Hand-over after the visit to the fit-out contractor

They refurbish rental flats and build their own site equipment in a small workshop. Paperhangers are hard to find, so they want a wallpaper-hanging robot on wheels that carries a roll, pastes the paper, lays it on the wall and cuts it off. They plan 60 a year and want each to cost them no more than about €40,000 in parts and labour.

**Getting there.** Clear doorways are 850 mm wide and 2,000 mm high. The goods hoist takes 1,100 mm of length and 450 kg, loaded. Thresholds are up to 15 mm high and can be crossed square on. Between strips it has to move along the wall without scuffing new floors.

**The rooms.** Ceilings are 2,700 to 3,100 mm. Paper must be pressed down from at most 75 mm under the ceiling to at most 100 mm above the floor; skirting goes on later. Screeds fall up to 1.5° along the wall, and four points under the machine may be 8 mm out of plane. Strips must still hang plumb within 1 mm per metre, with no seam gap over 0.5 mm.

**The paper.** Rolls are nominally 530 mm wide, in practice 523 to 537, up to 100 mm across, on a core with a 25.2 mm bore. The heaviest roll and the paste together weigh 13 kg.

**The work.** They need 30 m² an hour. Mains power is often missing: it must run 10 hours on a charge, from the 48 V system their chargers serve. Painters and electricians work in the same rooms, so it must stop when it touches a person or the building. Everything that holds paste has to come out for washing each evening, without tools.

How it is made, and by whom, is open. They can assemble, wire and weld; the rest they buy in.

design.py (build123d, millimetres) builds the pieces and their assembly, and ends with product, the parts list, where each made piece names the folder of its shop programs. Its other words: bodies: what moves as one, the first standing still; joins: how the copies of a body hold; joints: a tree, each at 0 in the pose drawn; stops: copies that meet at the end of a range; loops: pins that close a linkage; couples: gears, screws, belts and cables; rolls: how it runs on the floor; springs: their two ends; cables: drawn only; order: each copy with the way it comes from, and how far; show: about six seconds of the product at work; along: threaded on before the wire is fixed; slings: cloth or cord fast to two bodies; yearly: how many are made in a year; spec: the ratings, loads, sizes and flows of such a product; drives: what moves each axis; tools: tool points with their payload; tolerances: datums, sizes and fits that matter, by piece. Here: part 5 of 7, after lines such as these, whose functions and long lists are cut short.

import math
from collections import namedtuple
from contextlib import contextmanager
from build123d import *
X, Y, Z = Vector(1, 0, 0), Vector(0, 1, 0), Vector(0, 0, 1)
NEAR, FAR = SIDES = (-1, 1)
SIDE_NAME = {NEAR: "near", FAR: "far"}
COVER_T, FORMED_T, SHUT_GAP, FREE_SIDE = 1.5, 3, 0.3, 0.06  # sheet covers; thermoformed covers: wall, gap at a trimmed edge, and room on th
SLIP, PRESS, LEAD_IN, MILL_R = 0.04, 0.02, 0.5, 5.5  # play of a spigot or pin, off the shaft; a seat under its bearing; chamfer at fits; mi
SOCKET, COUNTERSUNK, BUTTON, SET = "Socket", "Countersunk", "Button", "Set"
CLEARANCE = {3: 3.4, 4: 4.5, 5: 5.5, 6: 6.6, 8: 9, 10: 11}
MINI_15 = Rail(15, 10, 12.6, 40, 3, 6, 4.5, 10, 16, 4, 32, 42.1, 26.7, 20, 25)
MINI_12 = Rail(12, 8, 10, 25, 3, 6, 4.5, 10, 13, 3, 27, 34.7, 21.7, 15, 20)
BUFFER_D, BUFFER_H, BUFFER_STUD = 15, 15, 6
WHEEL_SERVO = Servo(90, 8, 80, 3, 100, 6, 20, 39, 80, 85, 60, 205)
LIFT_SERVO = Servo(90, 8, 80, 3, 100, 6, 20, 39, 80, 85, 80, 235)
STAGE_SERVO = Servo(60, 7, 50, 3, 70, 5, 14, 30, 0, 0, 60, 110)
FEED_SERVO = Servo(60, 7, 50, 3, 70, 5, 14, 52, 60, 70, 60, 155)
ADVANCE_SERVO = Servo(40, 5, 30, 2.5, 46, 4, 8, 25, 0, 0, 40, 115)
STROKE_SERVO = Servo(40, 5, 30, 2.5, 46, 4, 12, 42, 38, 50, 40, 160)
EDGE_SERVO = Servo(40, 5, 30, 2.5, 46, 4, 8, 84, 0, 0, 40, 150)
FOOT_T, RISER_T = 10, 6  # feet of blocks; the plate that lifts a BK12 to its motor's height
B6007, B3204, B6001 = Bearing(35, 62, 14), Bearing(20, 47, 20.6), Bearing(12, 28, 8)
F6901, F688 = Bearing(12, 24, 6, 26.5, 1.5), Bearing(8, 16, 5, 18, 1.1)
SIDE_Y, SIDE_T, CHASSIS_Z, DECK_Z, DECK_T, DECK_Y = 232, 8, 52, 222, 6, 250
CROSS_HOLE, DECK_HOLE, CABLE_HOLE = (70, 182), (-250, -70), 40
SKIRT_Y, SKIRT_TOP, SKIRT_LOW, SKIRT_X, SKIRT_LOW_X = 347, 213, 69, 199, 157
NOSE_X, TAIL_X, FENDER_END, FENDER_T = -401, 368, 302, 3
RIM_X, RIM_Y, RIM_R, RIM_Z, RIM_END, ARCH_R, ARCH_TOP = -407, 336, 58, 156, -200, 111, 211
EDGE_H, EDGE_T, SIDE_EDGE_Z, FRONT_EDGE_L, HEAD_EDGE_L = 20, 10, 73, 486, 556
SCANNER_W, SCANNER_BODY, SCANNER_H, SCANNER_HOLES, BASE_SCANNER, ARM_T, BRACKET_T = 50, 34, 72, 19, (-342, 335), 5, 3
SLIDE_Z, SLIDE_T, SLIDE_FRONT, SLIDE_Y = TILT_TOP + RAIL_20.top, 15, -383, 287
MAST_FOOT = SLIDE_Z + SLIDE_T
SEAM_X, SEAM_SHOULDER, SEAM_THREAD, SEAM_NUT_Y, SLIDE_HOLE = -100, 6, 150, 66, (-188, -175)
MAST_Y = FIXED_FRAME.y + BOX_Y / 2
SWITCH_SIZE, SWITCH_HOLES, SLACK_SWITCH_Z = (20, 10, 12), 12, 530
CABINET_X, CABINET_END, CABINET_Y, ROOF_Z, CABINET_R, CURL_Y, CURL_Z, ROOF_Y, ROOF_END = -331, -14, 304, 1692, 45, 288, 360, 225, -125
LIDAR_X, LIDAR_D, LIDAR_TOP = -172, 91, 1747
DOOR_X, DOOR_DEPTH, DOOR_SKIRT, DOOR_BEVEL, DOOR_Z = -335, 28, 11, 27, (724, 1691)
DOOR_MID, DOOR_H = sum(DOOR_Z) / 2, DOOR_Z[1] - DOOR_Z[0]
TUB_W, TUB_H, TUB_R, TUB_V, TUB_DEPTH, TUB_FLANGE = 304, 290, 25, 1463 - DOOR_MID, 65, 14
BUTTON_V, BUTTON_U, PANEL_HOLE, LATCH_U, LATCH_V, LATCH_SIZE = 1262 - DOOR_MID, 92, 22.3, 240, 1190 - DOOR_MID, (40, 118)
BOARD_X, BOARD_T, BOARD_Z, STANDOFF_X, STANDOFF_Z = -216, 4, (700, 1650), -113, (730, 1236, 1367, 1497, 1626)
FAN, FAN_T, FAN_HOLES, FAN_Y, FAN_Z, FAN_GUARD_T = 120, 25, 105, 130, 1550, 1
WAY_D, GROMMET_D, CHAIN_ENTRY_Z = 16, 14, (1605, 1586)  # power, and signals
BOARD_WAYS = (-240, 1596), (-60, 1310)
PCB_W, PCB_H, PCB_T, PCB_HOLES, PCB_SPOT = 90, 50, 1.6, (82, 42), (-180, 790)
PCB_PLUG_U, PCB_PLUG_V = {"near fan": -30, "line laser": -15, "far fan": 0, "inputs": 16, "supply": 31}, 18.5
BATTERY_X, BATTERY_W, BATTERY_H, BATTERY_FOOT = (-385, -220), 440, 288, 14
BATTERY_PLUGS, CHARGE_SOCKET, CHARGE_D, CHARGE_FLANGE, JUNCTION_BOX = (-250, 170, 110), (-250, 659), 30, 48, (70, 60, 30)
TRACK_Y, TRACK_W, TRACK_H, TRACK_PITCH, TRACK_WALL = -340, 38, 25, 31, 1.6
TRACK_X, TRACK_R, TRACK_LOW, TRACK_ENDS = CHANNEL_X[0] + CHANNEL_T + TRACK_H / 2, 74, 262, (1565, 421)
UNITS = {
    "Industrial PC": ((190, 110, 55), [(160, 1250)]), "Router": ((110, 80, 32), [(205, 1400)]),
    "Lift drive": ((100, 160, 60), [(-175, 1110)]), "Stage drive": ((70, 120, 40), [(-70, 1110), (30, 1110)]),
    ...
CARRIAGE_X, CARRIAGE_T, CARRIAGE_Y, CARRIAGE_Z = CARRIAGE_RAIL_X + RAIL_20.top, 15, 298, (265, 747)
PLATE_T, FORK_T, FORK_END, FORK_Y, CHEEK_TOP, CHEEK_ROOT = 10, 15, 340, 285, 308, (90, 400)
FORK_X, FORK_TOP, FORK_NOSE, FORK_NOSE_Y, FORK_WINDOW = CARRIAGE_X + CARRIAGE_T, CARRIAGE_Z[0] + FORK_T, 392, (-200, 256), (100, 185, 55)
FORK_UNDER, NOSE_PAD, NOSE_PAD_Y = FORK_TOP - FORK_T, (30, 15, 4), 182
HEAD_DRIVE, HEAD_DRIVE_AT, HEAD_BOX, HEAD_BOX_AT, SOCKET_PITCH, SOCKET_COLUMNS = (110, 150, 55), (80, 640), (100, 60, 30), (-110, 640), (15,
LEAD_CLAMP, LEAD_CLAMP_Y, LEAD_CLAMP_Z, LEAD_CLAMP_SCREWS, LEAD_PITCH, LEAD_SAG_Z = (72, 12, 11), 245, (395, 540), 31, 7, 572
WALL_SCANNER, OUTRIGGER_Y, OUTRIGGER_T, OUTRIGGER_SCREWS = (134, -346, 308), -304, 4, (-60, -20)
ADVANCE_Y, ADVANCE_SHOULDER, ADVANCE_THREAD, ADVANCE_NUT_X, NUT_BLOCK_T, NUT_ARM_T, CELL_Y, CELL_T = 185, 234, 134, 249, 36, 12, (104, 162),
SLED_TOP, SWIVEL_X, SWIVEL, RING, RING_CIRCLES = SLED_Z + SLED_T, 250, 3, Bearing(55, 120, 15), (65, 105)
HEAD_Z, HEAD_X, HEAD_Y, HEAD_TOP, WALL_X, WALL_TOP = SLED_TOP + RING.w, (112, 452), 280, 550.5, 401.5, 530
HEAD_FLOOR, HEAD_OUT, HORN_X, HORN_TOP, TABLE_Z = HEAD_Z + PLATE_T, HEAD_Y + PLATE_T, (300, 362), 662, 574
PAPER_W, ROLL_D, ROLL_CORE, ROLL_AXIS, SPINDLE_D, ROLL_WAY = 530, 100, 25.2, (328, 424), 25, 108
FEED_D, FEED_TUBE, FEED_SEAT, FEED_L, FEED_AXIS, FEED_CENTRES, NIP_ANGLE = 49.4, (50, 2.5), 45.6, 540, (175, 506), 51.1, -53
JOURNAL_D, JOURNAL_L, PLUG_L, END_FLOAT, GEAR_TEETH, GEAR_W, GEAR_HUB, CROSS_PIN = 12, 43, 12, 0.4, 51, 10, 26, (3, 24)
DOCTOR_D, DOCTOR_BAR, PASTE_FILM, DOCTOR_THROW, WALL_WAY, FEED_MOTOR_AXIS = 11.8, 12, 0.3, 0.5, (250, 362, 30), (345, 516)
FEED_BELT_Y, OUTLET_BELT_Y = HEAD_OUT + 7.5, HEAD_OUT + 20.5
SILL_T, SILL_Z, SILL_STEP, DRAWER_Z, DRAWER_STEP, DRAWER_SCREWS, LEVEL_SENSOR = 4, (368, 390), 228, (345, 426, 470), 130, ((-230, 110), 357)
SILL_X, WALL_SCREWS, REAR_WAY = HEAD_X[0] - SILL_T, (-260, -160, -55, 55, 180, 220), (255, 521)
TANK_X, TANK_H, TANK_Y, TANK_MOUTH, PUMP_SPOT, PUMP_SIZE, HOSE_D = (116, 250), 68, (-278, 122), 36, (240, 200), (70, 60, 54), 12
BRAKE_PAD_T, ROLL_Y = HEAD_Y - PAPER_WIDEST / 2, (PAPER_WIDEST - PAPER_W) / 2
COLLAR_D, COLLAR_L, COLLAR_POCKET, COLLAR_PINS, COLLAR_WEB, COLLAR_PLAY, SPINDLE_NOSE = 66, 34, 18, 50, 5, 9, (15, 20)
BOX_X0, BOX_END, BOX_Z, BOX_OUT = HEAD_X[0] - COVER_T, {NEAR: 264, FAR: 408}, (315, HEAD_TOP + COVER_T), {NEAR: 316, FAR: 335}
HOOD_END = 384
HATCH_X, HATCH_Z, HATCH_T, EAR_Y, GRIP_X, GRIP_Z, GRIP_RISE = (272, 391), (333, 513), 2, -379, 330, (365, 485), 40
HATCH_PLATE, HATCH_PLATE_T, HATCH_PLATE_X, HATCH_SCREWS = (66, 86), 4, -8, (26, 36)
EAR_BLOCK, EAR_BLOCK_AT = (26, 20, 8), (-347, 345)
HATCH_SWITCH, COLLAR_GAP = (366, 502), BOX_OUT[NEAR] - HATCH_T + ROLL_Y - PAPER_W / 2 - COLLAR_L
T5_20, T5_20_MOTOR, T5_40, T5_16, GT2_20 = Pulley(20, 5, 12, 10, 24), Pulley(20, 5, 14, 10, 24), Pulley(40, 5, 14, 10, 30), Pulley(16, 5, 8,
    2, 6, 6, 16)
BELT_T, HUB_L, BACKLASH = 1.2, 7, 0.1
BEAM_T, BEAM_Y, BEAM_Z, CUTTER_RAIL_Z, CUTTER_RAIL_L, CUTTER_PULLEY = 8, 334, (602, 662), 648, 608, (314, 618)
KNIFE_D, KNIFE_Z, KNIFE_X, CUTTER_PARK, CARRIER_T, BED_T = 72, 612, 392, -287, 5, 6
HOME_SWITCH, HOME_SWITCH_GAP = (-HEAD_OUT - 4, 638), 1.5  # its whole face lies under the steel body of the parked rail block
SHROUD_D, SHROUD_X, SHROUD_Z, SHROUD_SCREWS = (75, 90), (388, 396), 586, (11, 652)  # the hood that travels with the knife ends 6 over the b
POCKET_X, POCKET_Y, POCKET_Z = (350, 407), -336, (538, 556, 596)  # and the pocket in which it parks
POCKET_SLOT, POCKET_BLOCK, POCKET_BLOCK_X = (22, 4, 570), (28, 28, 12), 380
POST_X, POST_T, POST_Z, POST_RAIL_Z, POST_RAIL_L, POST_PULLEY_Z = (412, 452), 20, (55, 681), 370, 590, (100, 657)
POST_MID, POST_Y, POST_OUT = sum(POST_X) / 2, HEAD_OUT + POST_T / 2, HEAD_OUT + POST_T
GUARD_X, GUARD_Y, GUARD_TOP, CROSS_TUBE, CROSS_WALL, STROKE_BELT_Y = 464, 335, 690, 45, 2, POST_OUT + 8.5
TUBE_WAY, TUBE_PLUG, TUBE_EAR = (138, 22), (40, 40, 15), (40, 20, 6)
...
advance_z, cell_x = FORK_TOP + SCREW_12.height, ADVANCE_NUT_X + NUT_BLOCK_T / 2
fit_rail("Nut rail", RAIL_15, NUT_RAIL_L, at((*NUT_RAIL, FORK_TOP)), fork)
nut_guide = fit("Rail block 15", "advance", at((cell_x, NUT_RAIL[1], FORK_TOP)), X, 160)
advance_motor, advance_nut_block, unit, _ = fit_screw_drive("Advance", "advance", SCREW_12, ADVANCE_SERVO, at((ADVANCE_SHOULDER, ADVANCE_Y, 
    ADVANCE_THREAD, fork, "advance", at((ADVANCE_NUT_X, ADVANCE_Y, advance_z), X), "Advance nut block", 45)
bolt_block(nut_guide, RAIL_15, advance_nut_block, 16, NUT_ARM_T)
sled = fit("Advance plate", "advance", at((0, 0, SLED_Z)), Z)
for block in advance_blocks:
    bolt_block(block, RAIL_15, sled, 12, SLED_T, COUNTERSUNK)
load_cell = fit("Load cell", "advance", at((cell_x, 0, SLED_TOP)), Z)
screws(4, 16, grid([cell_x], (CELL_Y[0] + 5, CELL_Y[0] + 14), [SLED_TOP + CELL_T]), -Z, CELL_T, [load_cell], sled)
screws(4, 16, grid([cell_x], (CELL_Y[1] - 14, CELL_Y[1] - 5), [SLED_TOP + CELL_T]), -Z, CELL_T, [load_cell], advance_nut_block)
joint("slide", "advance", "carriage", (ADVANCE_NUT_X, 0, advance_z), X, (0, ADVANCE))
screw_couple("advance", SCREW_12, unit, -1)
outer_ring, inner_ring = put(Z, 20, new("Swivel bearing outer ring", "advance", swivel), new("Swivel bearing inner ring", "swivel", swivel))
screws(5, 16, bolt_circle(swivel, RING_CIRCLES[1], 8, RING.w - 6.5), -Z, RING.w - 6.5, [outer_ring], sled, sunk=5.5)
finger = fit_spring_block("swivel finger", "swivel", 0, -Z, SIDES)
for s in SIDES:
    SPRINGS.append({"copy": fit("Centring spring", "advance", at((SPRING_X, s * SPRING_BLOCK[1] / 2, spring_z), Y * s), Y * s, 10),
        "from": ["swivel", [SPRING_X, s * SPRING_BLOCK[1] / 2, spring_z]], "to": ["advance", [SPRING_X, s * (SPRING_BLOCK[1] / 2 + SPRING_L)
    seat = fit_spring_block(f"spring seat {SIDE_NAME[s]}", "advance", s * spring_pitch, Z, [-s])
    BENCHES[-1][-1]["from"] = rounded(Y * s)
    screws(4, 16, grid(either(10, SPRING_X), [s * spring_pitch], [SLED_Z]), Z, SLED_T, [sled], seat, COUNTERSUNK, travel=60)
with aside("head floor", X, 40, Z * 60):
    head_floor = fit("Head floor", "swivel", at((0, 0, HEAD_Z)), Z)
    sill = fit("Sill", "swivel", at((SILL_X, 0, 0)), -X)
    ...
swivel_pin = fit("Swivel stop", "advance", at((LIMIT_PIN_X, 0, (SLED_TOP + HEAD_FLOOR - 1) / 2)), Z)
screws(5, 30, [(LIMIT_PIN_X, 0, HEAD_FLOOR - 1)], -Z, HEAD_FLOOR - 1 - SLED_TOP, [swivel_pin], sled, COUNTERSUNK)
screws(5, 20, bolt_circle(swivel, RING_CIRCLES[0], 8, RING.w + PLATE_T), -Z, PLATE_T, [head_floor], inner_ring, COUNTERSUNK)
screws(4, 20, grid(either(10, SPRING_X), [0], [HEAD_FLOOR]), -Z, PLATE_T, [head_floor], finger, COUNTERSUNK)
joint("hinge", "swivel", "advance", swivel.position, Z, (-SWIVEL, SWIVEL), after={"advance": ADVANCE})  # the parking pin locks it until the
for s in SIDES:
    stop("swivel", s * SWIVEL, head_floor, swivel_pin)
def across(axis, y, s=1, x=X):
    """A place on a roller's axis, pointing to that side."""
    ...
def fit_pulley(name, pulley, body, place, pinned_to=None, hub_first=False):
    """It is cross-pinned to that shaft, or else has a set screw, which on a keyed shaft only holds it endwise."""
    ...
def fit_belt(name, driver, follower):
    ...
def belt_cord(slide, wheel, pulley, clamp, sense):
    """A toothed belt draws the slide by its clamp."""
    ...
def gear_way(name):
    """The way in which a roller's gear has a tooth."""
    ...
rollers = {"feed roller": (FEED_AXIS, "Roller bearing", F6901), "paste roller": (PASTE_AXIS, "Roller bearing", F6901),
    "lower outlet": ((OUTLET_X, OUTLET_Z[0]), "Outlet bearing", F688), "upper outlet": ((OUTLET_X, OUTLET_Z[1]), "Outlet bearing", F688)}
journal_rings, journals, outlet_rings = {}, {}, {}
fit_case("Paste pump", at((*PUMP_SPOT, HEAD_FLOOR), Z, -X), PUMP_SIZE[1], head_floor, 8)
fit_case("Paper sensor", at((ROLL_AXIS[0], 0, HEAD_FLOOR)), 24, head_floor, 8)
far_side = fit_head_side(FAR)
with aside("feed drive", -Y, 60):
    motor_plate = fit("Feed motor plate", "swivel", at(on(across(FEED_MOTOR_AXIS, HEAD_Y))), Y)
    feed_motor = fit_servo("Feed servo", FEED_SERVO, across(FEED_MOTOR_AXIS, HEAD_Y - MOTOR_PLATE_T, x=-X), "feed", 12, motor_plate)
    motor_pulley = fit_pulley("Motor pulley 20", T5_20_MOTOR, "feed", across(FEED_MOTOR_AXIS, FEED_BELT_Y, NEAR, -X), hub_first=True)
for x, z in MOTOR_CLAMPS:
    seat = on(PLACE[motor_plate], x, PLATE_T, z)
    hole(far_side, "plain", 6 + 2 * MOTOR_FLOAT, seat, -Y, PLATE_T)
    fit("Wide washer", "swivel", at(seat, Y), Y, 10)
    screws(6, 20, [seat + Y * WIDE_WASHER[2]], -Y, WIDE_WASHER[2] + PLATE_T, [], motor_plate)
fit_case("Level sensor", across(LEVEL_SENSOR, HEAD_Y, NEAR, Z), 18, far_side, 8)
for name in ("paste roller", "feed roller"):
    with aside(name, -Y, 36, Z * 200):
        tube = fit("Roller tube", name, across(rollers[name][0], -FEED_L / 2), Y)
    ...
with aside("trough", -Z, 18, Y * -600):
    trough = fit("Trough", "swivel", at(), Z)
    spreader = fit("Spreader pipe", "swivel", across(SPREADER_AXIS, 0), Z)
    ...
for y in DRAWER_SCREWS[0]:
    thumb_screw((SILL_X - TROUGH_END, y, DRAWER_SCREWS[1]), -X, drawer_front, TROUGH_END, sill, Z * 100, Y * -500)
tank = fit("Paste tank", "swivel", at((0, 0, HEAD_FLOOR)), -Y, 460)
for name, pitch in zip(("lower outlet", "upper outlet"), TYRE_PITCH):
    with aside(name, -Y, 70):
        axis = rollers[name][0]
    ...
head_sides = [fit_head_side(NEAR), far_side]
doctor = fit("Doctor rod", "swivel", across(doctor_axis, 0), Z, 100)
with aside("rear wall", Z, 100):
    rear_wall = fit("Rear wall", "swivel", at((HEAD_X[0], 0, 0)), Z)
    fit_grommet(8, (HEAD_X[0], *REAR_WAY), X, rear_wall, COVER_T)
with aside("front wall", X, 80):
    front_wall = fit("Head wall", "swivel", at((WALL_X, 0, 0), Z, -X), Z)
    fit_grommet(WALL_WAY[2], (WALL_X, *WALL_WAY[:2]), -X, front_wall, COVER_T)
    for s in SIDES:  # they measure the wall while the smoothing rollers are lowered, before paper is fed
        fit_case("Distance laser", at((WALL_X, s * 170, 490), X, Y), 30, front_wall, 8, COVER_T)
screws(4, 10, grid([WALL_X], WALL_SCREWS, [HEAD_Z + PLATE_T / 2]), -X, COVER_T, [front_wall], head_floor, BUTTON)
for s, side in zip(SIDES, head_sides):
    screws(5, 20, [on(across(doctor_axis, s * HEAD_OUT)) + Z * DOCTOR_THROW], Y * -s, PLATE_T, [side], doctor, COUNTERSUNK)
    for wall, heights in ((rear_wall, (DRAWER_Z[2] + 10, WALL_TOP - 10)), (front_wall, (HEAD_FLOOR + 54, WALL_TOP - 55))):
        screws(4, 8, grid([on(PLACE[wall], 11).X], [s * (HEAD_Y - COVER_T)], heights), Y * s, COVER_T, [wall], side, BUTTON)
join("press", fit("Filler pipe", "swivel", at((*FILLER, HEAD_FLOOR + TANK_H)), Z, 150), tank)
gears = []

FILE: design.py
for name in ("feed roller", "paste roller"):
    gears.append(fit("Roller gear", name, across(rollers[name][0], -HEAD_OUT - 2, NEAR, gear_way(name)), -Y))
    cross_pin(gears[-1], journals[name, NEAR], GEAR_HUB, 1.5 * GEAR_W)
fit_belt("Feed belt", motor_pulley, fit_pulley("Pulley 20", T5_20, "feed roller", across(FEED_AXIS, FEED_BELT_Y), journals["feed roller", FAR]))
outlet_pulleys = [fit_pulley("Motor pulley 40", T5_40, "feed", across(FEED_MOTOR_AXIS, OUTLET_BELT_Y, x=-X)),
    fit_pulley("Pulley 16", T5_16, "lower outlet", across(rollers["lower outlet"][0], OUTLET_BELT_Y, x=-Z))]
fit_belt("Outlet belt", *outlet_pulleys)
for name, axis in (("feed", FEED_MOTOR_AXIS), *[(name, axis) for name, (axis, *_) in rollers.items()], ("paper roll", ROLL_AXIS)):
    joint("hinge", name, "swivel", on(across(axis, 0)), Y)
drive("feed", feed_motor, 5.5, 9, 1800)  # the current limit spares the belts
COUPLES.append({"follows": "paste roller", "drive": "feed roller", "ratio": -1, "between": gears[::-1]})
COUPLES.append({"follows": "upper outlet", "drive": "lower outlet", "between": [outlet_rings["upper outlet"][0], outlet_rings["lower outlet"][0]],
    "friction": True})

fit_case("Head drive", at((FORK_X, *HEAD_DRIVE_AT), X, Y), HEAD_DRIVE[1], carriage, 8)

head_box = fit_case("Head junction box", at((FORK_X, *HEAD_BOX_AT), X, Y), HEAD_BOX[1], carriage, 8)
fit_case("Hatch switch", across(HATCH_SWITCH, -HEAD_OUT, NEAR, Z), 20, head_sides[0], 8)
hatch_y = HATCH_T - BOX_OUT[NEAR]
spindle_bar = fit("Roll spindle", "swivel", across(ROLL_AXIS, HEAD_Y, NEAR), -Y, 640)
screws(10, 30, [on(across(ROLL_AXIS, HEAD_OUT))], -Y, PLATE_T, [far_side], spindle_bar)
brake_pad = fit("Brake pad", "swivel", across(ROLL_AXIS, HEAD_Y, NEAR), -Y, 640)
join("glue", brake_pad, far_side)
paper = fit("Wallpaper roll", "paper roll", across(ROLL_AXIS, ROLL_Y), -Y, 640)
JOINTS[-1]["holds_by"] = [brake_pad, paper]  # the collar's spring presses them together, which keeps the paper taut
for s, side, name in zip(SIDES, head_sides, ("Gear cover", "Belt cover")):
    with aside(name.lower(), Y * s, 70):
        cover = fit(name, "swivel", at(), Y * s)
        if s == FAR:
            bolts(4, 8, grid((HORN_X[0] + 14, HOOD_END - 14), [BOX_OUT[s] + COVER_T], [BOX_Z[1] - 15]), -Y, 2 * COVER_T,
                [fit("Belt hood", "swivel", at(), Y), cover])
        else:
            join("weld", cover, fit("Hatch surround", "swivel", at(), X))  # spot welds
    screws(4, 10, grid((130, 240), [s * (HEAD_Y + PLATE_T / 2)], [BOX_Z[1]]), -Z, COVER_T, [cover], side, BUTTON)
    screws(4, 10, [(BOX_X0, s * (HEAD_Y + PLATE_T / 2), 440)], X, COVER_T, [cover], side, BUTTON)
with aside("roll hatch", -Y, 80):
    hatch = fit("Roll hatch", "swivel", at(), -Y)
    grip = fit("Hatch handle", "swivel", at((GRIP_X, -BOX_OUT[NEAR], sum(GRIP_Z) / 2), -Y), -Y)
    screws(4, 10, grid([GRIP_X], [hatch_y], GRIP_Z), -Y, HATCH_T, [hatch], grip, BUTTON)
    ear_block = fit("Ear block", "swivel", at((HATCH_X[1] - HATCH_T, *EAR_BLOCK_AT), -X), -X, 10)
    bolts(4, 16, [on(PLACE[ear_block], z=EAR_BLOCK[2])], X, EAR_BLOCK[2] + HATCH_T, [ear_block, hatch], COUNTERSUNK)
    hatch_plate = fit("Hatch plate", "swivel", at((ROLL_AXIS[0], -BOX_OUT[NEAR], ROLL_AXIS[1])), -X, 80)
    bolts(4, 10, grid(either(HATCH_SCREWS[0], HATCH_PLATE_X), [-HATCH_PLATE_T], either(HATCH_SCREWS[1]), PLACE[hatch_plate]), Y, HATCH_PLATE_T + HATCH_T, [hatch_plate, hatch],
        COUNTERSUNK)
    spring_ends = [on(across(ROLL_AXIS, y)) for y in (hatch_y, hatch_y + COLLAR_GAP + COLLAR_POCKET)]
    SPRINGS.append({"copy": fit("Collar spring", "swivel", at(spring_ends[0], Y), Y), "from": ["swivel", rounded(spring_ends[0])],
        "to": ["roll collar", rounded(spring_ends[1])]})
    collar = fit("Roll collar", "roll collar", across(ROLL_AXIS, ROLL_Y - PAPER_W / 2, NEAR), Y)
    for point in bolt_circle(PLACE[collar], COLLAR_PINS, 2, 0, 90):
        hole(collar, "plain", 6.3, point, -Y, COLLAR_L)
        hole(collar, "counterbore", 10, point, -Y, COLLAR_L - COLLAR_WEB)
        hole(hatch, "plain", 6.3, Vector(point.X, hatch_y, point.Z), -Y, HATCH_T)
        stud("Collar pin", 5, HATCH_PLATE_T, (point.X, -BOX_OUT[NEAR], point.Z), Y, hatch_plate, travel=60)
hatch_face = across(ROLL_AXIS, -BOX_OUT[NEAR] - HATCH_PLATE_T, NEAR)
for copy in (hatch_plate, hatch):
    hole(copy, "plain", CLEARANCE[8], hatch_face.position, Y, HATCH_PLATE_T + HATCH_T)
hole(spindle_bar, "tapped", 8, on(across(ROLL_AXIS, hatch_y)), Y, 16 - HATCH_PLATE_T - HATCH_T)
fit("Hatch knob", "swivel", hatch_face, -Y, 16.5, X * -80)
joint("slide", "roll collar", "swivel", PLACE[collar].position, -Y, (0, COLLAR_GAP))  # on a short roll it comes further out, as far as its pins' heads
stop("roll collar", 0, collar, paper)
stop("roll collar", COLLAR_GAP, collar, hatch)

bed_knife = fit("Bed knife", "swivel", at((0, 0, TABLE_Z)), Z)
for s, side in zip(SIDES, head_sides):
    screws(4, 16, grid((370, 384), [s * (HEAD_Y + PLATE_T / 2 - 1)], [TABLE_Z + BED_T]), -Z, BED_T, [bed_knife], side, COUNTERSUNK)
beam_face = HORN_X[1] + BEAM_T
carrier_x, belt_x, home_x = beam_face + MINI_12.top, beam_face + GT2_20.belt / 2 + 2, beam_face + MINI_12.gap - HOME_SWITCH_GAP
with aside("cutter beam", X, 100):
    beam = fit("Cutter beam", "swivel", at((HORN_X[1], 0, 0)), X)
    fit_rail("Cutter rail", MINI_12, CUTTER_RAIL_L, at((beam_face, 0, CUTTER_RAIL_Z), X), beam)
    cutter_block = fit("Miniature block 12", "cutter", at((beam_face, CUTTER_PARK, CUTTER_RAIL_Z), X), -Y, 50)
    for s, value in zip(SIDES, (0, -2 * CUTTER_PARK)):
        stop("cutter", value, cutter_block, fit_buffer((beam_face, s * (-CUTTER_PARK + (MINI_12.block_l + BUFFER_D) / 2), CUTTER_RAIL_Z), X, beam))
    place = at((HORN_X[1], -CUTTER_PULLEY[0], CUTTER_PULLEY[1]), X)
    cutter_motor = put(-X, 30, new("Cutter motor", "swivel", place), new("Cutter motor shaft", "cutter pulley", place))
    screws(3, 12, bolt_circle(place, 30, 4, BEAM_T), -X, BEAM_T, [beam], cutter_motor[0], COUNTERSUNK)
    cutter_pulley = fit_pulley("Cutter pulley", GT2_20, "cutter pulley", at((belt_x, -CUTTER_PULLEY[0], CUTTER_PULLEY[1]), X, -Z))
    cutter_idler = fit("Cutter idler", "cutter idler", at((belt_x, *CUTTER_PULLEY), X), X)
    stud("Cutter idler pin", 5, 7, (beam_face, *CUTTER_PULLEY), X, beam, travel=20)
    hole(beam, "plain", 6.6, Vector(beam_face, *HOME_SWITCH), -X, BEAM_T)
    join("glue", fit("Cutter home switch", "swivel", at((home_x, *HOME_SWITCH), -X), -X, 12), beam)  # it sees the parked rail block
for s, side in zip(SIDES, head_sides):
    screws(4, 20, grid([beam_face], [s * (HEAD_Y + PLATE_T / 2)], (BEAM_Z[0] + 4, BEAM_Z[0] + 26)), -X, BEAM_T, [beam], side, COUNTERSUNK)
fit_belt("Cutter belt", cutter_pulley, cutter_idler)
with aside("knife carrier", X, 100):
    knife_carrier = fit("Knife carrier", "cutter", at((carrier_x, CUTTER_PARK, 0)), X)
    clamp = fit("Cutter belt clamp", "cutter", at((belt_x - GT2_20.belt / 2, CUTTER_PARK, CUTTER_PULLEY[1] + pulley_r(GT2_20) + BELT_T / 2), X, Z), -X)
    screws(3, 12, grid([4.5], either(5), [11 + CARRIER_T], PLACE[clamp]), -X, CARRIER_T, [knife_carrier], clamp, COUNTERSUNK)
bolt_block(cutter_block, MINI_12, knife_carrier, 8, CARRIER_T, COUNTERSUNK)
knife = fit("Rotary knife", "knife", at((KNIFE_X, CUTTER_PARK, KNIFE_Z), X), X, 80)
fit("Knife washer", "cutter", at((KNIFE_X + 1.4, CUTTER_PARK, KNIFE_Z), X), X, 20)
stud("Knife pin", 5, 5, (carrier_x + CARRIER_T, CUTTER_PARK, KNIFE_Z), X, knife_carrier, travel=20)
knife_hood = [fit(name, "cutter", at((0, CUTTER_PARK, KNIFE_Z)), X, 80) for name in ("Knife shroud", "Knife cover")]
hood_face = SHROUD_X[1] + COVER_T
screws(3, 14, grid([hood_face], either(SHROUD_SCREWS[0], CUTTER_PARK), SHROUD_SCREWS[1:]), -X, hood_face - SHROUD_X[0], knife_hood[::-1], knife_carrier, BUTTON)
with aside("knife pocket", -Y, 60):
    knife_pocket = fit("Knife pocket", "swivel", at(), -Y)
    pocket_block = fit("Pocket block", "swivel", at((POCKET_BLOCK_X, POCKET_Y + 2 * COVER_T, POCKET_Z[1] - POCKET_BLOCK[1] / 2), Y), -Z)  # a grip, away from the knife
    screws(4, 10, grid(either(8), [-POCKET_BLOCK[1] / 2 - COVER_T], [POCKET_BLOCK[2] / 2], PLACE[pocket_block]), -Z, COVER_T, [knife_pocket], pocket_block, BUTTON)
screws(4, 8, grid(either(20, POCKET_BLOCK_X), [-HEAD_OUT - COVER_T], [POCKET_Z[0] + 6]), Y, COVER_T, [knife_pocket], head_sides[0], BUTTON, travel=50)
guide_plate = fit("Guide plate", "swivel", at((0, 0, TABLE_Z)), X, 70)
for s, side in zip(SIDES, head_sides):
    screws(3, 8, grid((408, 436), [s * (HEAD_Y + PLATE_T / 2)], [TABLE_Z + COVER_T]), -Z, COVER_T, [guide_plate], side, BUTTON)
joint("slide", "cutter", "swivel", PLACE[cutter_block].position, Y, (0, -2 * CUTTER_PARK))
for copy, parent in ((cutter_pulley, "swivel"), (cutter_idler, "swivel"), (knife, "cutter")):
    joint("hinge", BODY[copy], parent, PLACE[copy].position, X)
belt_cord("cutter", cutter_pulley, GT2_20, clamp, -1)
drive("cutter", cutter_motor, 60, 100, 400)


# ---------------------------------------------------------------- fitting: smoothing unit

posts, stroke_blocks, shaft_rings = {}, {}, []
low_axis, high_axis = ((POST_MID, z) for z in POST_PULLEY_Z)


def fit_post(s):
    posts[s] = post = fit(f"Post {SIDE_NAME[s]}", "swivel", at((0, s * POST_Y, 0)), X)
    fit_rail("Post rail", MINI_15, POST_RAIL_L, at((POST_X[1], s * POST_Y, POST_RAIL_Z), X, Z), post)
    stroke_blocks[s] = [fit("Miniature block 15", "stroke", at((POST_X[1], s * POST_Y, z), X, Z), Z, POST_Z[1] + 30 - z) for z in STROKE_BLOCK_Z]
    for value, end, z, block in zip(STROKE, SIDES, STROKE_BLOCK_Z, stroke_blocks[s]):
        buffer = fit("Rail end pad", "swivel", at((POST_X[1], s * POST_Y, z + value + end * (MINI_15.block_l + END_PAD[0]) / 2), X, Z), X)
        screws(3, 20, grid([0], either(END_PAD[1] / 4), END_PAD[2:], PLACE[buffer]), -X, END_PAD[2], [buffer], post, COUNTERSUNK)
        if s == FAR:
            stop("stroke", value, block, buffer)
    sole = fit("Post foot", "swivel", at((GUARD_X - POST_FOOT[0] / 2, s * (GUARD_Y - POST_FOOT[1] / 2), POST_Z[0]), -Z, X * s), -Z)
    screws(4, 10, grid(either(POST_FOOT_SCREWS, PLACE[sole].position.X), [s * POST_Y], [POST_Z[0] - POST_FOOT[2]]), Z, POST_FOOT[2], [sole], post, COUNTERSUNK)
    join("glue", fit("Foot bumper", "swivel", PLACE[sole] * Pos(0, 0, POST_FOOT[2]), -Z), sole)
    shaft_rings.append(fit_bearing("Roller bearing", across(high_axis, s * (POST_OUT + F6901.flange_t), -s), Y * s, post, "cross shaft"))
    return post


with aside("posts", X, 100):
    with aside("far post", Y, 40):
        stroke_motor = fit_servo("Stroke servo", STROKE_SERVO, across(low_axis, HEAD_OUT, x=Z), "stroke pulley", 16, fit_post(FAR))
    with aside("cross tube", -Y, 200):
        cross_tube = fit("Cross tube", "swivel", at((POST_MID, 0, POST_PULLEY_Z[0])), -Y)
        tube_ears = [fit("Tube ear", "swivel", across((POST_MID, low_axis[1] + s * (CROSS_TUBE + TUBE_EAR[1]) / 2), HEAD_OUT, NEAR), Z * s) for s in SIDES]
        join("weld", cross_tube, *tube_ears)
    for ear in tube_ears:
        screws(5, 16, [on(PLACE[ear], z=TUBE_EAR[2])], Y, TUBE_EAR[2], [ear], posts[FAR])
    with aside("near post", -Y, 40):
        fit_post(NEAR)
        tube_plug = fit("Tube plug", "swivel", across((POST_MID - CROSS_TUBE / 2 + CROSS_WALL + TUBE_PLUG[0] / 2, low_axis[1]), -HEAD_OUT), Y)
        screws(5, 30, grid([POST_MID], [-POST_OUT], either(13, POST_PULLEY_Z[0])), Y, POST_T, [posts[NEAR]], tube_plug, COUNTERSUNK)
    screws(4, 12, grid([POST_MID - CROSS_TUBE / 2], [TUBE_PLUG[2] / 2 - HEAD_OUT], either(6, POST_PULLEY_Z[0])), X, CROSS_WALL, [cross_tube], tube_plug, BUTTON)
    join("glue", fit("Head safety edge", "swivel", at((POST_MID + EDGE_H / 2, 0, low_axis[1] - CROSS_TUBE / 2), -Z, -Y), -Z), cross_tube)
    cross_shaft = fit("Cross shaft", "cross shaft", across(high_axis, 0), Y, 680)
    join("glue", cross_shaft, *shaft_rings)  # the ground bar slides in, and retaining compound holds it
    upper_pulleys = [fit_pulley("Pulley 20", T5_20, "cross shaft", across(high_axis, s * STROKE_BELT_Y, s), cross_shaft) for s in SIDES]
    stroke_pulley = fit_pulley("Stroke pulley", T5_20, "stroke pulley", across(low_axis, STROKE_BELT_Y, x=Z))
    stroke_idler = fit("Stroke idler", "stroke idler", across(low_axis, -STROKE_BELT_Y, NEAR), -Y)
    stud("Stroke idler pin", 8, 12, on(across(low_axis, -POST_OUT)), -Y, posts[NEAR], travel=30)
for s, side in zip(SIDES, head_sides):
    dowels(5, 20, grid([POST_MID - 2], [s * HEAD_Y], (400, 500)), Y * s, PLATE_T, side, posts[s])
    screws(5, 20, grid(either(11, POST_MID - 2), [s * HEAD_Y], (350, 450, 550)), Y * s, PLATE_T, [side], posts[s], COUNTERSUNK)
fit_belt("Stroke belt", stroke_pulley, upper_pulleys[1])
fit_belt("Stroke belt", upper_pulleys[0], stroke_idler)
for copy in (stroke_pulley, cross_shaft, stroke_idler):
    joint("hinge", BODY[copy], "swivel", PLACE[copy].position, Y)

belt_run = POST_MID + pulley_r(T5_20) + BELT_T / 2

with aside("stroke slide", X, 80):
    shelf = fit("Shelf", "stroke", at((0, 0, SHELF_Z)), X)
    carriers = [fit(f"Roller carrier {SIDE_NAME[s]}", "stroke", at((SLIDER_X, 0, 0)), -X) for s in SIDES]
    for s, carrier in zip(SIDES, carriers):
        screws(4, 20, grid([SLIDER_X], (s * (POST_Y - 11), s * POST_Y), [SHELF_Z + SHELF_T / 2]), X, SLIDER_T, [carrier], shelf, COUNTERSUNK)
    fit_rail("Seam roller rail", MINI_12, EDGE_RAIL[1] - EDGE_RAIL[0], at((EDGE_AXIS[0], sum(EDGE_RAIL) / 2, SHELF_TOP), Z, Y), shelf)
    edge_block = fit("Miniature block 12", "seam rollers", at((EDGE_AXIS[0], EDGE_SLIDER_Y[1] - MINI_12.block_l / 2, SHELF_TOP), Z, Y), Y, 70)
    edge_buffer = fit_buffer((EDGE_AXIS[0] - 3, EDGE_SLIDER_Y[1] + EDGE_RANGE[1] + BUFFER_D / 2, SHELF_TOP), Z, shelf)
    edge_slider = fit("Seam roller slider", "seam rollers", across((EDGE_SLIDER_X, EDGE_SLIDER_TOP - EDGE_SLIDER[1] / 2), EDGE_SLIDER_Y[0]), Z)
    bolt_block(edge_block, MINI_12, edge_slider, 25, EDGE_SLIDER[1] - 3, sunk=3)
    fit_rail("Yoke rail", MINI_12, EDGE_SLIDER[0], at((EDGE_SLIDER_X, YOKE_RAIL_Y, EDGE_SLIDER_TOP)), edge_slider)
    yoke_plate = fit("Yoke plate", "seam rollers", at((EDGE_SLIDER_REAR, 0, 0)), -X)
    screws(3, 8, grid([EDGE_SLIDER_REAR - BRACKET_T], either(10, YOKE_RAIL_Y + 3), [EDGE_AXIS[1] + 4]), X, BRACKET_T, [yoke_plate], edge_slider, BUTTON)
    yoke_block = fit("Miniature block 12", "seam yoke", at((EDGE_SLIDER_REAR + YOKE_TRAVEL + MINI_12.block_l / 2, YOKE_RAIL_Y, EDGE_SLIDER_TOP)), X, 50)
    yoke = fit("Seam yoke", "seam yoke", at(), Z)
    bolt_block(yoke_block, MINI_12, yoke, 8, YOKE_T, COUNTERSUNK)
    spring_ends = [(x, YOKE_Y[1] - YOKE_T / 2, YOKE_PIN_Z) for x in (EDGE_SLIDER_REAR, YOKE_X[1])]
    SPRINGS.append({"copy": fit("Yoke spring", "seam rollers", at(spring_ends[0], X), Y, 20), "from": ["seam rollers", spring_ends[0]],
        "to": ["seam yoke", spring_ends[1]]})
    hole(yoke_plate, "plain", CLEARANCE[4], Vector(spring_ends[0]), -X, BRACKET_T)
    yoke_pin = stud("Yoke pin", 3, 5, spring_ends[1], -X, yoke, travel=50)
    edge_nut = fit("Seam roller nut", "seam rollers", across(EDGE_AXIS, EDGE_SLIDER_Y[0]), -Y)
    screws(3, 8, bolt_circle(PLACE[edge_nut], 16, 2, -3.5, 0), Y, 3.5, [edge_nut], edge_slider, BUTTON)
    with aside("seam roller drive", -Y, 120):
        edge_bracket = fit("Seam motor bracket", "stroke", across(EDGE_AXIS, EDGE_MOTOR_Y), Y)
        edge_motor = fit_servo("Seam roller servo", EDGE_SERVO, across(EDGE_AXIS, EDGE_MOTOR_Y, x=-X), "seam roller screw", 12, edge_bracket)
    screws(4, 16, grid(either(9, EDGE_AXIS[0]), [EDGE_MOTOR_Y + FOOT_T / 2], [SHELF_Z]), Z, SHELF_T, [shelf], edge_bracket, COUNTERSUNK)
    for name, z in zip(("lower seam roller", "upper seam roller"), EDGE_ROLLER_Z):
        with aside(name, Y, 10):
            roller = fit("Seam roller", name, across((EDGE_ROLLER_X, z), YOKE_Y[1] + 0.2), Y)
            stud("Seam roller pin", 5, YOKE_T, (EDGE_ROLLER_X, YOKE_Y[1], z), Y, yoke, travel=60)
        joint("hinge", name, "seam yoke", PLACE[roller].position, Y)
    plugs = put(Z, 20, *[new("Cable plug", "stroke", at((*spot, SHELF_TOP))) for spot in PLUG_SPOTS])
    join("glue", shelf, *plugs)
    for name, spots in (("Shelf tie", SHELF_TIE_Y), ("Plug tie", [PLUG_TIE_Y]), ("Conduit tie", LOOP_TIE_Y)):  # the last take the loop's pull off the plugs
        for y in spots:
            join("tie", lay(name, "stroke", at((0, y, 0))), shelf)
for s, carrier in zip(SIDES, carriers):
    for block in stroke_blocks[s]:
        bolt_block(block, MINI_15, carrier, 8, SLIDER_T - 3, sunk=3)
    clamp = fit("Stroke belt clamp", "stroke", across((belt_run, CLAMP_Z), s * (STROKE_BELT_Y - T5_20.belt / 2), s), Y * s, 30)
    seats = grid([SHELF_X[0]], [s * (SLIDER_Y[1] - 4)], either(9, CLAMP_Z))
    put(Y * s, 20, *[new("Clamp spacer", "stroke", at(seat - X * SLIDER_T, -X)) for seat in seats])
    screws(3, 25, seats, -X, SHELF_X[0] - belt_run + 3 - CLAMP_W, [carrier], clamp, COUNTERSUNK)
block_rear, block_front = SHELF_X[0] + AXLE_GIVE, SHELF_X[0] + AXLE_GIVE + AXLE_BLOCK[0]
for level, z in zip(("lower", "upper"), SMOOTH_Z):
    axis, name, slide = (SMOOTH_X, z), f"{level} smoothing roller", f"{level} smoothing axle"
    with aside(name, X, 80):
        core = fit("Smoothing core", name, across(axis, 0), Y)
        sleeve = fit("Smoothing sleeve", name, across(axis, 0), Y, SMOOTH_L)
        join("glue", sleeve, core)
        for s in SIDES:
            cap = fit("Smoothing cap", name, across(axis, s * SMOOTH_L / 2, s), Y * s)
            join("glue", cap, core)
            fit_bearing("Smoothing bearing", across(axis, s * (SMOOTH_L / 2 - B6001.w), s), Y * s, cap, slide)
        axle = fit("Smoothing axle", slide, across(axis, 0), Y, 640)
        for s in SIDES:
            fit("Axle spacer", slide, across(axis, s * SMOOTH_L / 2, s), Y * s)
            block = fit("Axle block", slide, across(((block_rear + block_front) / 2, z), s * (POST_Y - AXLE_BLOCK[1] / 2), s), Y * s)
            hole(block, "tapped", 4, Vector(block_front, s * POST_Y, z), -X, 2)
            fit(fastener(SET, 4, 4), slide, at((SMOOTH_X + (AXLE_D - SLIP) / 2 + 4, s * POST_Y, z), X), X, 10)
            for foot in grid(SHELF_X[:1], [s * POST_Y], either(AXLE_PIN_Z, z)):
                hole(block, "plain", 6.2, foot + X * AXLE_GIVE, X, AXLE_BLOCK[0])
                hole(block, "counterbore", AXLE_POCKET, foot + X * AXLE_GIVE, X, AXLE_SPRING_L - AXLE_GIVE)
                hole(block, "counterbore", AXLE_POCKET, Vector(block_front, foot.Y, foot.Z), -X, block_front - foot.X - AXLE_PIN_L)
                SPRINGS.append({"copy": fit("Axle spring", "stroke", at(foot, X), -X, 15), "from": ["stroke", rounded(foot)],
                    "to": [slide, rounded(foot + X * AXLE_SPRING_L)]})
    for s, carrier in zip(SIDES, carriers):
        axle_pins = [stud("Axle pin", 5, SLIDER_T - 0.5, foot, X, carrier, travel=40) for foot in grid(SHELF_X[:1], [s * POST_Y], either(AXLE_PIN_Z, z))]
    joint("slide", slide, "stroke", on(across(axis, 0)), -X, (0, AXLE_GIVE))
    stop(slide, 0, block, axle_pins[0])
    stop(slide, AXLE_GIVE, block, carrier)
    joint("hinge", name, slide, on(across(axis, 0)), Y)
joint("slide", "stroke", "swivel", (SLIDER_X, 0, CLAMP_Z), Z, STROKE)
belt_cord("stroke", stroke_pulley, T5_20, clamp, -1)
drive("stroke", stroke_motor, 180, 540, 500, brake=True)  # the lift goes down only with the stroke at 0 or above, so that the bumpers lead the rollers
joint("slide", "seam rollers", "stroke", PLACE[edge_block].position, Y, EDGE_RANGE)
joint("hinge", "seam roller screw", "stroke", PLACE[edge_motor[1]].position, Y)
COUPLES.append({"follows": "seam roller screw", "drive": "seam rollers", "ratio": -180, "between": [edge_motor[1], edge_nut], "unit": True})
stop("seam rollers", EDGE_RANGE[0], edge_slider, edge_bracket)
stop("seam rollers", EDGE_RANGE[1], edge_block, edge_buffer)
drive("seam rollers", edge_motor, 300, 900, 100)
joint("slide", "seam yoke", "seam rollers", PLACE[yoke_block].position, -X, (0, YOKE_TRAVEL))
stop("seam yoke", 0, yoke_pin, yoke_plate)
stop("seam yoke", YOKE_TRAVEL, yoke_block, yoke_plate)

beam_top = TOP_BEAM_Z[1]
with aside("top beam", Z, 80):
    top_beam = fit("Top beam", "swivel", at(), Z)
    ceiling_posts = [fit("Standoff", "swivel", at((CEILING_X, y, beam_top)), Z) for y in CEILING_POST_Y]
    for post in ceiling_posts:
        screws(5, 10, [on(PLACE[post], z=-BRACKET_T)], Z, BRACKET_T, [top_beam], post, BUTTON)
    fit_case("Ceiling switch", at((CEILING_X, 55, beam_top)), 24, top_beam, 10, BRACKET_T)
    for s in SIDES:  # each faces the washer on an outer pin from 1 away, and loses it when that end of the bar has sunk by 3 of its 17
        pin_switch = fit("Pin switch", "swivel", at((CEILING_X, s * PIN_SWITCH_Y, beam_top), Z, Y * -s), Z)
        hole(top_beam, "plain", CLEARANCE[6], PLACE[pin_switch].position, -Z, BRACKET_T)
        bolts(4, 10, [on(PLACE[pin_switch], PIN_SWITCH_EAR, 0, 2)], -Z, 2 + BRACKET_T, [pin_switch, top_beam])
    for s in (-1, 0, 1):
        foot = [CEILING_X, s * CEILING_PIN_Y, beam_top]
        SPRINGS.append({"copy": fit("Ceiling spring", "swivel", at(foot), Z), "from": ["swivel", foot], "to": ["ceiling bar", [*foot[:2], CEILING_Z]]})
    ceiling_bar = fit("Ceiling bar", "ceiling bar", at((CEILING_X, 0, CEILING_Z)), Z)
    for y in (-CEILING_PIN_Y, CEILING_PIN_Y, 0):
        pin_washer = fit("Wide washer", "ceiling bar", at((CEILING_X, y, beam_top - BRACKET_T), -Z), -Z, 10)
        join("glue", pin_washer, stud("Ceiling pin", 5, CEILING_T, (CEILING_X, y, CEILING_Z), -Z, ceiling_bar, travel=80))
    for s in SIDES:
        end_pad = fit("Ceiling pad", "ceiling bar", at((CEILING_X, s * (CEILING_Y - CEILING_PAD[0] / 2), CEILING_Z + CEILING_T), Z, Y), Z)
        screws(4, 10, grid(either(8), [0], CEILING_PAD[2:], PLACE[end_pad]), -Z, CEILING_PAD[2], [end_pad], ceiling_bar, COUNTERSUNK)
    for y in [s * y for s in SIDES for y in CABLE_TIE_Y]:
        join("tie", lay("Cable tie", "swivel", at((0, y, 0))), top_beam)
for s in SIDES:
    screws(4, 12, grid([POST_X[0] - BRACKET_T], [s * (TOP_BEAM_Y - 5)], [TOP_BEAM_Z[0] + 26]), X, BRACKET_T, [top_beam], posts[s], BUTTON)
    guard = fit(f"Post guard {SIDE_NAME[s]}", "swivel", at(), Y * s, 60)
    screws(4, 8, grid([POST_X[0] - COVER_T], [s * (POST_OUT - 4)], (70, 200, 308, 582)), X, COVER_T, [guard], posts[s], BUTTON)
ceiling_travel = CEILING_Z - beam_top - STANDOFF_L
joint("slide", "ceiling bar", "swivel", PLACE[ceiling_bar].position, -Z, (0, ceiling_travel))
stop("ceiling bar", 0, pin_washer, top_beam)
stop("ceiling bar", ceiling_travel, ceiling_bar, ceiling_posts[0])


# ---------------------------------------------------------------- cables


def cable(d, *route, finish="black rubber"):
    """A cable through corners, each rounded to 3.2 diameters. A body's name among them says what carries the corners after it."""
    corners, through = [], []
    for entry in route:
        if isinstance(entry, str):
            body = entry
        else:
            corners.append((body, Vector(entry)))
    ways = [(b - a).normalized() for (_, a), (_, b) in zip(corners, corners[1:])]
    for (body, point), before, after in zip(corners, ways[:1] + ways, ways + ways[-1:]):
        leg = 3.2 * d * math.tan(math.radians(before.get_angle(after)) / 2)
        through += [[body, rounded(point - before * leg), rounded(before)], [body, rounded(point + after * leg), rounded(after)]][:1 + (leg > 0.5)]
    CABLES.append({"d": d, "finish": finish, "through": through})

def socket(name, row=0, copy=0, out=-316):
    """A plug of a unit on the mounting plate, and the corner in front of it."""
    (_, h, depth), spots = UNITS[name]
    y, z = spots[copy]
    return [(BOARD_X - depth, y, z + row * h / 4), (out, y, z + row * h / 4)]


def jumper(d, start, end, finish="black rubber"):
    cable(d, "seam", *start, *end[::-1], finish=finish)


def down_to_stage(dx, dy, end=SLIDE_Z - 34):
    """Over the battery, down behind it and through the slide plate."""
    x, y = SLIDE_HOLE[0] + dx, SLIDE_HOLE[1] + dy
    return [(-300, y, BOARD_Z[0] - 24), (x, y, BOARD_Z[0] - 24), (x, y, end)]


def way_spot(k):
    """Seven cables share the way through the paste box: six round a middle one."""
    return Vector(0, *WALL_WAY[:2]) + Vector(0, *polar(8.5 * (k < 6), 60 * k))


def drive_side(s, z, out=12):
    return FORK_X + out, HEAD_DRIVE_AT[0] + s * HEAD_DRIVE[0] / 2, z


def guard_socket(column, row, out=20):
    """The corner in front of a socket of the head's junction box, and the socket."""
    return [on(PLACE[head_box], *socket_spot(column, row), HEAD_BOX[2] + z) for z in (out, 0)]


def into_head(k):
    """Flat down the carriage plate under two clamps, and through the sill by a loop that hangs below the drawer's way: 205 long, of which the advance needs 170."""
    x, y, z, way = FORK_X + 4, LEAD_CLAMP_Y + LEAD_PITCH * (3, 2, -2, -3, -1, 1, 0)[k], 600 + 12 * k, way_spot(k)
    start = [drive_side(FAR, z), (x, y, z)] if k < 6 else [*guard_socket(4, -1)[::-1], (x + 30, -40, 736), (x, 0, 736), (x, y, 736)]
    rise, low = x + 45, way.Z - 72
    return ["carriage", *start, (x, y, low), "swivel", (rise, way.Y, low), way + X * rise, way + X * (HEAD_X[0] + 25)]


def through_head(k):
    return [*into_head(k), way_spot(k) + X * (WALL_X + 28)]


def through_chain(y, z, dy):
    """From the mounting plate through the cabinet's side and the energy chain, in the lane at y."""
    bend = TRACK_ENDS[0] - TRACK_LOW - TRACK_H / 2 - TRACK_R
    track = [(x, y, z) for x, z in (track_spot(run) for run in (*[bend + k * math.pi * TRACK_R / 6 for k in range(7)], track_length() + 60))]
    way_y = BOARD_WAYS[0][0] + dy
    return [(-280, way_y - 10, 1260), (-270, way_y, z), (STANDOFF_X, way_y, z), (STANDOFF_X, y, z), *track[:4], "carriage", *track[4:]]


POWER, SIGNAL = "orange rubber", "grey rubber"
battery_plug, battery_signals = ((BATTERY_PLUGS[0], y, MAST_FOOT + BATTERY_FOOT + BATTERY_H + 16) for y in BATTERY_PLUGS[1:])
board_plug = lambda name: [(x, PCB_SPOT[0] - PCB_PLUG_U[name], PCB_SPOT[1] + PCB_PLUG_V) for x in (BOARD_X - 19, -290)]
for s in SIDES:  # plus and minus
    lead = [battery_plug, (*battery_plug[:2], 715), (-322, 200, 735), *socket("Fuse box", -1, out=-322)[::-1]]
    cable(9, "seam", *[Vector(point) + Y * s * 7 for point in lead], finish=POWER)
cable(9, "seam", (CHARGE_SOCKET[0], CABINET_Y - 40, CHARGE_SOCKET[1]), (CHARGE_SOCKET[0], battery_plug[1] + 24, CHARGE_SOCKET[1]), finish=POWER)
cable(4, "seam", Vector(battery_signals) - Y * 7, (BATTERY_PLUGS[0], 103, 720), (-310, 85, 760), (-310, 85, 1100), *socket("Industrial PC", -1, out=-310)[::-1],
    finish=SIGNAL)  # CAN
jumper(9, socket("Fuse box"), socket("Contactor", -1), POWER)
jumper(9, socket("Contactor", 1), socket("Fuse box", 1), POWER)
jumper(6, socket("Fuse box", 1, out=-326), socket("Converter", 1, out=-326), POWER)
jumper(9, socket("Fuse box", 1), socket("Lift drive", -1), POWER)
jumper(6, socket("Lift drive"), socket("Braking resistor"), POWER)
for k in range(2):
    jumper(6, socket("Fuse box", 1, out=-306), socket("Stage drive", -1, k, -306), POWER)
for name in ("Industrial PC", "Router", "Motion controller"):
    jumper(4, socket("Converter", out=-296), socket(name, -1, out=-300))
jumper(4, socket("Converter", -1, out=-324), socket("Safety relay", -1, out=-324))
jumper(4, socket("Converter", -1, out=-290), board_plug("supply"))
jumper(4, socket("Safety relay", out=-324), socket("Contactor", out=-324))
jumper(4, socket("Safety relay", 1, out=-324), socket("Motion controller", out=-324), SIGNAL)
jumper(4, socket("Motion controller", out=-290), board_plug("inputs"), SIGNAL)
jumper(4, socket("Industrial PC", out=-306), socket("Router", out=-306), SIGNAL)
jumper(4, socket("Router", -1, out=-310), socket("Motion controller", 1, out=-310), SIGNAL)
bus = [socket("Motion controller", 1, out=-300), socket("Stage drive", 1, 1, -300), socket("Stage drive", 1, 0, -300), socket("Lift drive", 1, out=-300)]
for start, end in zip(bus, bus[1:]):  # EtherCAT, 24 V and safe torque off
    jumper(5, start, end, SIGNAL)
for s in SIDES:
    cable(3, "seam", (BOARD_X - 12, s * FAN_Y, FAN_Z - FAN / 2), (BOARD_X - 12, s * FAN_Y, FAN_Z - FAN / 2 - 14), (-282, s * FAN_Y, FAN_Z - FAN / 2 - 20),
        (-284, -130 + s * 4, 1250), *board_plug(f"{SIDE_NAME[s]} fan")[::-1])

# Mast and door
way_y, way_z = BOARD_WAYS[1]
lift_plug = on(PLACE[lift_motor[0]], LIFT_SERVO.motor / 2, 0, 16 - LIFT_SERVO.length)
cable(9, "seam", lift_plug, lift_plug - Y * 50, (-175, -90, way_z + 60), (-175, way_y, way_z), (-284, way_y, way_z), (-316, -190, 1200),
    *socket("Lift drive", 1)[::-1], finish=POWER)
cable(5, "seam", (LIDAR_X - 14, 0, ROOF_Z), (LIDAR_X - 14, 0, ROOF_Z - 22), (-275, 0, ROOF_Z - 22), (-275, 0, 1470), *socket("Router", 1, out=-275)[::-1],
    finish=SIGNAL)
for camera, end in zip(cameras, (socket("Router", -1, out=-275), board_plug("line laser"), socket("Router", 1, out=-275))):
    x, y, z = on(PLACE[camera], z=12)
    cable(4, "seam", (x, y + 15, z), (x, MAST_Y + 13, z), (-282, MAST_Y + 13, z), *end[::-1], finish=SIGNAL)
x, y, z = on(PLACE[inclinometer], z=24)
cable(4, "seam", (x, y, z), (x, y, 420), (-195, 80, 500), (-195, 80, BOARD_Z[0] - 24), (-295, 80, BOARD_Z[0] - 24), (-305, 80, 1000),
    *socket("Industrial PC", -1, out=-305)[::-1], finish=SIGNAL)  # CAN
hinge_loop = lambda z: ["door", (-340, 215, z), (-325, 225, z - 130), "seam", (-285, 250, z - 130)]
dock_z, button_z = DOOR_MID + TUB_V - 60, DOOR_MID + BUTTON_V
for dy, end in ((-2.8, socket("Industrial PC", 1, out=-306)), (2.8, [*socket("Safety relay", 1, out=-326), (-300, 258, 960)])):  # the pendant's screen, and its stop button
    cable(5, "door", (DOOR_X - DOOR_DEPTH + FORMED_T + TUB_DEPTH, dy, dock_z), (-274, dy, dock_z), (-274, dy, 1290), (-330, 130, 1295), *hinge_loop(1295),
        *end[::-1], finish=SIGNAL)
battery_enable = [Vector(battery_signals) + Y * 7, (BATTERY_PLUGS[0], 117, 720), (-300, 255, 740)]
for k, end in zip((-1, 0, 1), (socket("Safety relay", 1, out=-324), battery_enable, socket("Safety relay", -1, out=-324))):
    z = button_z - 50 - 8 * k
    cable(4, "door", (-335, -k * BUTTON_U, button_z - (19 if k else 27)), (-335, -k * BUTTON_U, z), *hinge_loop(z), (-300, 255, 960), *end[::-1])

# Stage and base
wedge_plug = on(PLACE[wedge_motor[0]], STAGE_SERVO.motor / 2, 0, 12 - STAGE_SERVO.length)
cable(6, "seam", *socket("Stage drive", 0, 0, -300), (-300, -125, 1000), (-300, -125, 730), *down_to_stage(-9, 8), (-240, -176, 302), "base",
    (-240, wedge_plug.Y, wedge_plug.Z), wedge_plug)
seam_end = on(PLACE[seam_motor[0]], z=-STAGE_SERVO.length)
cable(6, "seam", *socket("Stage drive", 0, 1, -300), (-300, -15, 1000), (-300, -15, 730), *down_to_stage(9, -8, 314), (-145, -228, 314), (seam_end.X, -228, 314),
    seam_end + Z * 10)
drive_top = lambda k, row=0: on(PLACE[wheel_amplifiers[k]], 0, row * 32, 40)
cable(12, "seam", *socket("Fuse box", out=-318), (-318, 210, 730), *down_to_stage(-7, -8), (-262, -180, 295), "base", (DECK_HOLE[0] - 10, DECK_HOLE[1], 285),
    (DECK_HOLE[0] - 10, DECK_HOLE[1], CROSS_HOLE[1] - 4), (-110, -CROSS_HOLE[0], CROSS_HOLE[1] - 4), drive_top(0, 1))
for a, b in ((0, 1), (0, 2), (2, 3)):
    cable(9, "base", drive_top(a), drive_top(a) + Z * 50, drive_top(b) + Z * 50, drive_top(b), finish=POWER)
down_to_base = lambda dy: [(-240, -165 + dy, 300), "base", (DECK_HOLE[0] + 7, DECK_HOLE[1] + dy, 285), (DECK_HOLE[0] + 7, DECK_HOLE[1] + dy, CROSS_HOLE[1] + 10),
    (-170, -CROSS_HOLE[0] + dy, CROSS_HOLE[1] + 10)]
bus_plug = lambda k, s: drive_top(k) + X * s * 12
cable(6, "seam", *socket("Lift drive", 1, out=-310), (-310, -170, 730), *down_to_stage(0, 13), *down_to_base(-5), bus_plug(0, -1) + Z * 50, bus_plug(0, -1),
    finish=SIGNAL)  # the bus goes on to the wheel drives, and from one to the next
for a, b in ((0, 1), (1, 3), (3, 2)):
    cable(5, "base", bus_plug(a, 1), bus_plug(a, 1) + Z * 36, bus_plug(b, -1) + Z * 36, bus_plug(b, -1), finish=SIGNAL)
box_plug = lambda row: on(PLACE[base_box], 0, row * JUNCTION_BOX[1] / 4, JUNCTION_BOX[2])
cable(5, "seam", *socket("Safety relay", out=-326), (-326, 30, 740), *down_to_stage(14, 0), *down_to_base(5), box_plug(0) + Z * 60, box_plug(0), finish=SIGNAL)
for k, (name, _, place, _) in enumerate(wheel_drives):
    plug, s = on(place, WHEEL_SERVO.motor / 2 - 5, 0, 12 - SIDE_T - WHEEL_SERVO.length) + Z * 6, math.copysign(1, place.position.Y)
    z = CROSS_HOLE[1] + 4
    cable(7, "rocker" if k < 2 else "base", plug, (plug.X, s * (CROSS_HOLE[0] - 11), z), "base", (-170 if k < 2 else 160, s * (CROSS_HOLE[0] - 11), z),
        drive_top(k, -s) + Z * 50, drive_top(k, -s), finish=POWER)
cable(4, "base", (BASE_SCANNER[0] + 17, BASE_SCANNER[1] - 18, 233), (-270, 250, 233), (-270, 203, 233), (-270, 170, 225), (-270, 30, 225), (-270, 0, 245),
    (-275, -100, 300), "seam", (-225, -150, 300), *down_to_stage(8, 8)[::-1], (-322, 40, 740), *socket("Safety relay", -1, out=-322)[::-1])
x, y = WALL_SCANNER[0] - 18, WALL_SCANNER[1] + 17
cable(4, "seam", (x, y, 295), (x - 16, y + 14, 295), (0, y + 14, 320), (-45, -272, 322), (-175, -250, 316), *down_to_stage(3, -14, 316)[::-1], (-322, 50, 740),
    *socket("Safety relay", -1, out=-322)[::-1])
for s, skirt in zip(SIDES, side_skirts):
    start = Vector(s * 60, s * SKIRT_Y, SIDE_EDGE_Z + EDGE_H / 2)
    hole(skirt, "plain", 5, start, Y * -s, COVER_T)
    cable(3, "base", start, start - Y * s * 30, (s * 60, s * 260, 130), (s * 45, s * 210, 130), box_plug(s) + Z * 38, box_plug(s), finish=SIGNAL)
start = front_edge_lead + X * (RIM_X - NOSE_X)
hole(rim, "plain", 5, start, X, FORMED_T + 1)
cable(3, "base", start, (-170, start.Y, start.Z), box_plug(1) + Vector(-8, 0, 50), box_plug(1) - X * 8, finish=SIGNAL)

# Head: power, the bus and the safety loop each have a lane in the energy chain
cable(10, "seam", *socket("Fuse box", 1, out=-314), (-314, -250, 1000), *through_chain(TRACK_Y - 9, CHAIN_ENTRY_Z[0], 0), (FORK_X + 8, -305, 545),
    (FORK_X + 8, -70, 545), (FORK_X + 25, -20, 590), drive_side(NEAR, 590, 25), finish=POWER)
cable(6, "seam", *socket("Motion controller", 1, out=-318), (-318, -215, 1210), *through_chain(TRACK_Y + 4, CHAIN_ENTRY_Z[1] + 2.6, -4), (FORK_X + 8, -305, 560),
    (FORK_X + 8, -70, 560), (FORK_X + 25, -20, 620), drive_side(NEAR, 620, 25), finish=SIGNAL)
trunk_end = on(PLACE[head_box], -HEAD_BOX[0] / 2, 0, 12)
cable(5, "seam", *socket("Safety relay", 1, out=-326), (-326, -235, 1000), *through_chain(TRACK_Y + 12, CHAIN_ENTRY_Z[1] - 3.1, 0), (FORK_X + 12, -300, 575),
    trunk_end - Y * 25, trunk_end, finish=SIGNAL)
edge_x, edge_y, z = (FORK_X + 1 + EDGE_H, FORK_END - EDGE_H), FORK_Y + PLATE_T - EDGE_H, FORK_UNDER - EDGE_T / 2
cable(3, "carriage", (edge_x[0], -30, z), (120, -30, z), (120, -30, FORK_TOP + 12), (FORK_X + 3, -30, FORK_TOP + 12), (FORK_X + 3, -30, 560),
    *guard_socket(1, -1), finish=SIGNAL)

for x, inward, s in ((edge_x[0], 14, FAR), (edge_x[1], -14, FAR), (edge_x[1], -14, NEAR)):  # the fork's four edges are in series
    cable(3, "carriage", (x, s * (edge_y - 14), z), (x + inward, s * (edge_y - 14), z), (x + inward, s * edge_y, z), finish=SIGNAL)
cable(3, "carriage", (CARRIAGE_X + (CARRIAGE_T + EDGE_H) / 2, -170, CARRIAGE_Z[1] + 5), (FORK_X + 20, -170, CARRIAGE_Z[1] + 5), *guard_socket(0, 1), finish=SIGNAL)
for s, switch, column in zip(SIDES, slack_switches, (2, 3)):
    x, y, z = on(PLACE[switch], z=6)
    cable(3, "carriage", (x, y - s * SWITCH_SIZE[1] / 2, z), (x, s * 45, z), (FORK_X, s * 10, z + 20), *guard_socket(column, -1), finish=SIGNAL)
advance_plug = on(PLACE[advance_motor[0]], ADVANCE_SERVO.motor / 2 - 4, 6, 8 - ADVANCE_SERVO.length)
cable(6, "carriage", advance_plug, advance_plug + Z * 25, (FORK_X + 4, advance_plug.Y, 385), (FORK_X + 4, advance_plug.Y, 585), drive_side(FAR, 585), finish=POWER)
z = SLED_TOP + 4  # the load cell's lead takes up the advance in a flat loop under the drawer's way
cable(4, "advance", (cell_x, CELL_Y[0], z), (cell_x, 85, z), (85, 85, z), (85, -20, z), "carriage", (FORK_X + 4.5, -20, z), (FORK_X + 4.5, 100, z),
    (FORK_X + 4.5, 100, HEAD_DRIVE_AT[1] - HEAD_DRIVE[1] / 2), finish=SIGNAL)
cable(4, "carriage", on(PLACE[ceiling_laser], 0, 15, 12), on(PLACE[ceiling_laser], 0, 180, 12), (FORK_X + 25, 0, 690), drive_side(NEAR, 690, 25), finish=SIGNAL)
feed_plug = on(PLACE[feed_motor[0]], FEED_SERVO.motor / 2, 0, 12 - FEED_SERVO.length)
cable(7, *into_head(0), (190, 272, 372), (269, 276, 372), (269, 276, 492), (285, 255, feed_plug.Z), (285, feed_plug.Y, feed_plug.Z), feed_plug, finish=POWER)
pump_side = PUMP_SPOT[1] + PUMP_SIZE[1] / 2
cable(4, *into_head(1), (PUMP_SPOT[0], 252, 374), (PUMP_SPOT[0], pump_side, 374))
cable(3, "swivel", (135, TANK_Y[1], 388), (135, TANK_Y[1] + 20, 388), (PUMP_SPOT[0], TANK_Y[1] + 20, 388), (PUMP_SPOT[0], pump_side - PUMP_SIZE[1], 388),
    finish=SIGNAL)  # the tank's level switch is plugged in just behind the sill, and reports by the pump's lead
cable(3, "swivel", (LEVEL_SENSOR[0] - 9, 268, LEVEL_SENSOR[1]), (142, 268, LEVEL_SENSOR[1]), (132, *REAR_WAY), (HEAD_X[0] - 14, *REAR_WAY),
    (HEAD_X[0] - 14, REAR_WAY[0], 700), "carriage", drive_side(FAR, 700, 45), finish=SIGNAL)
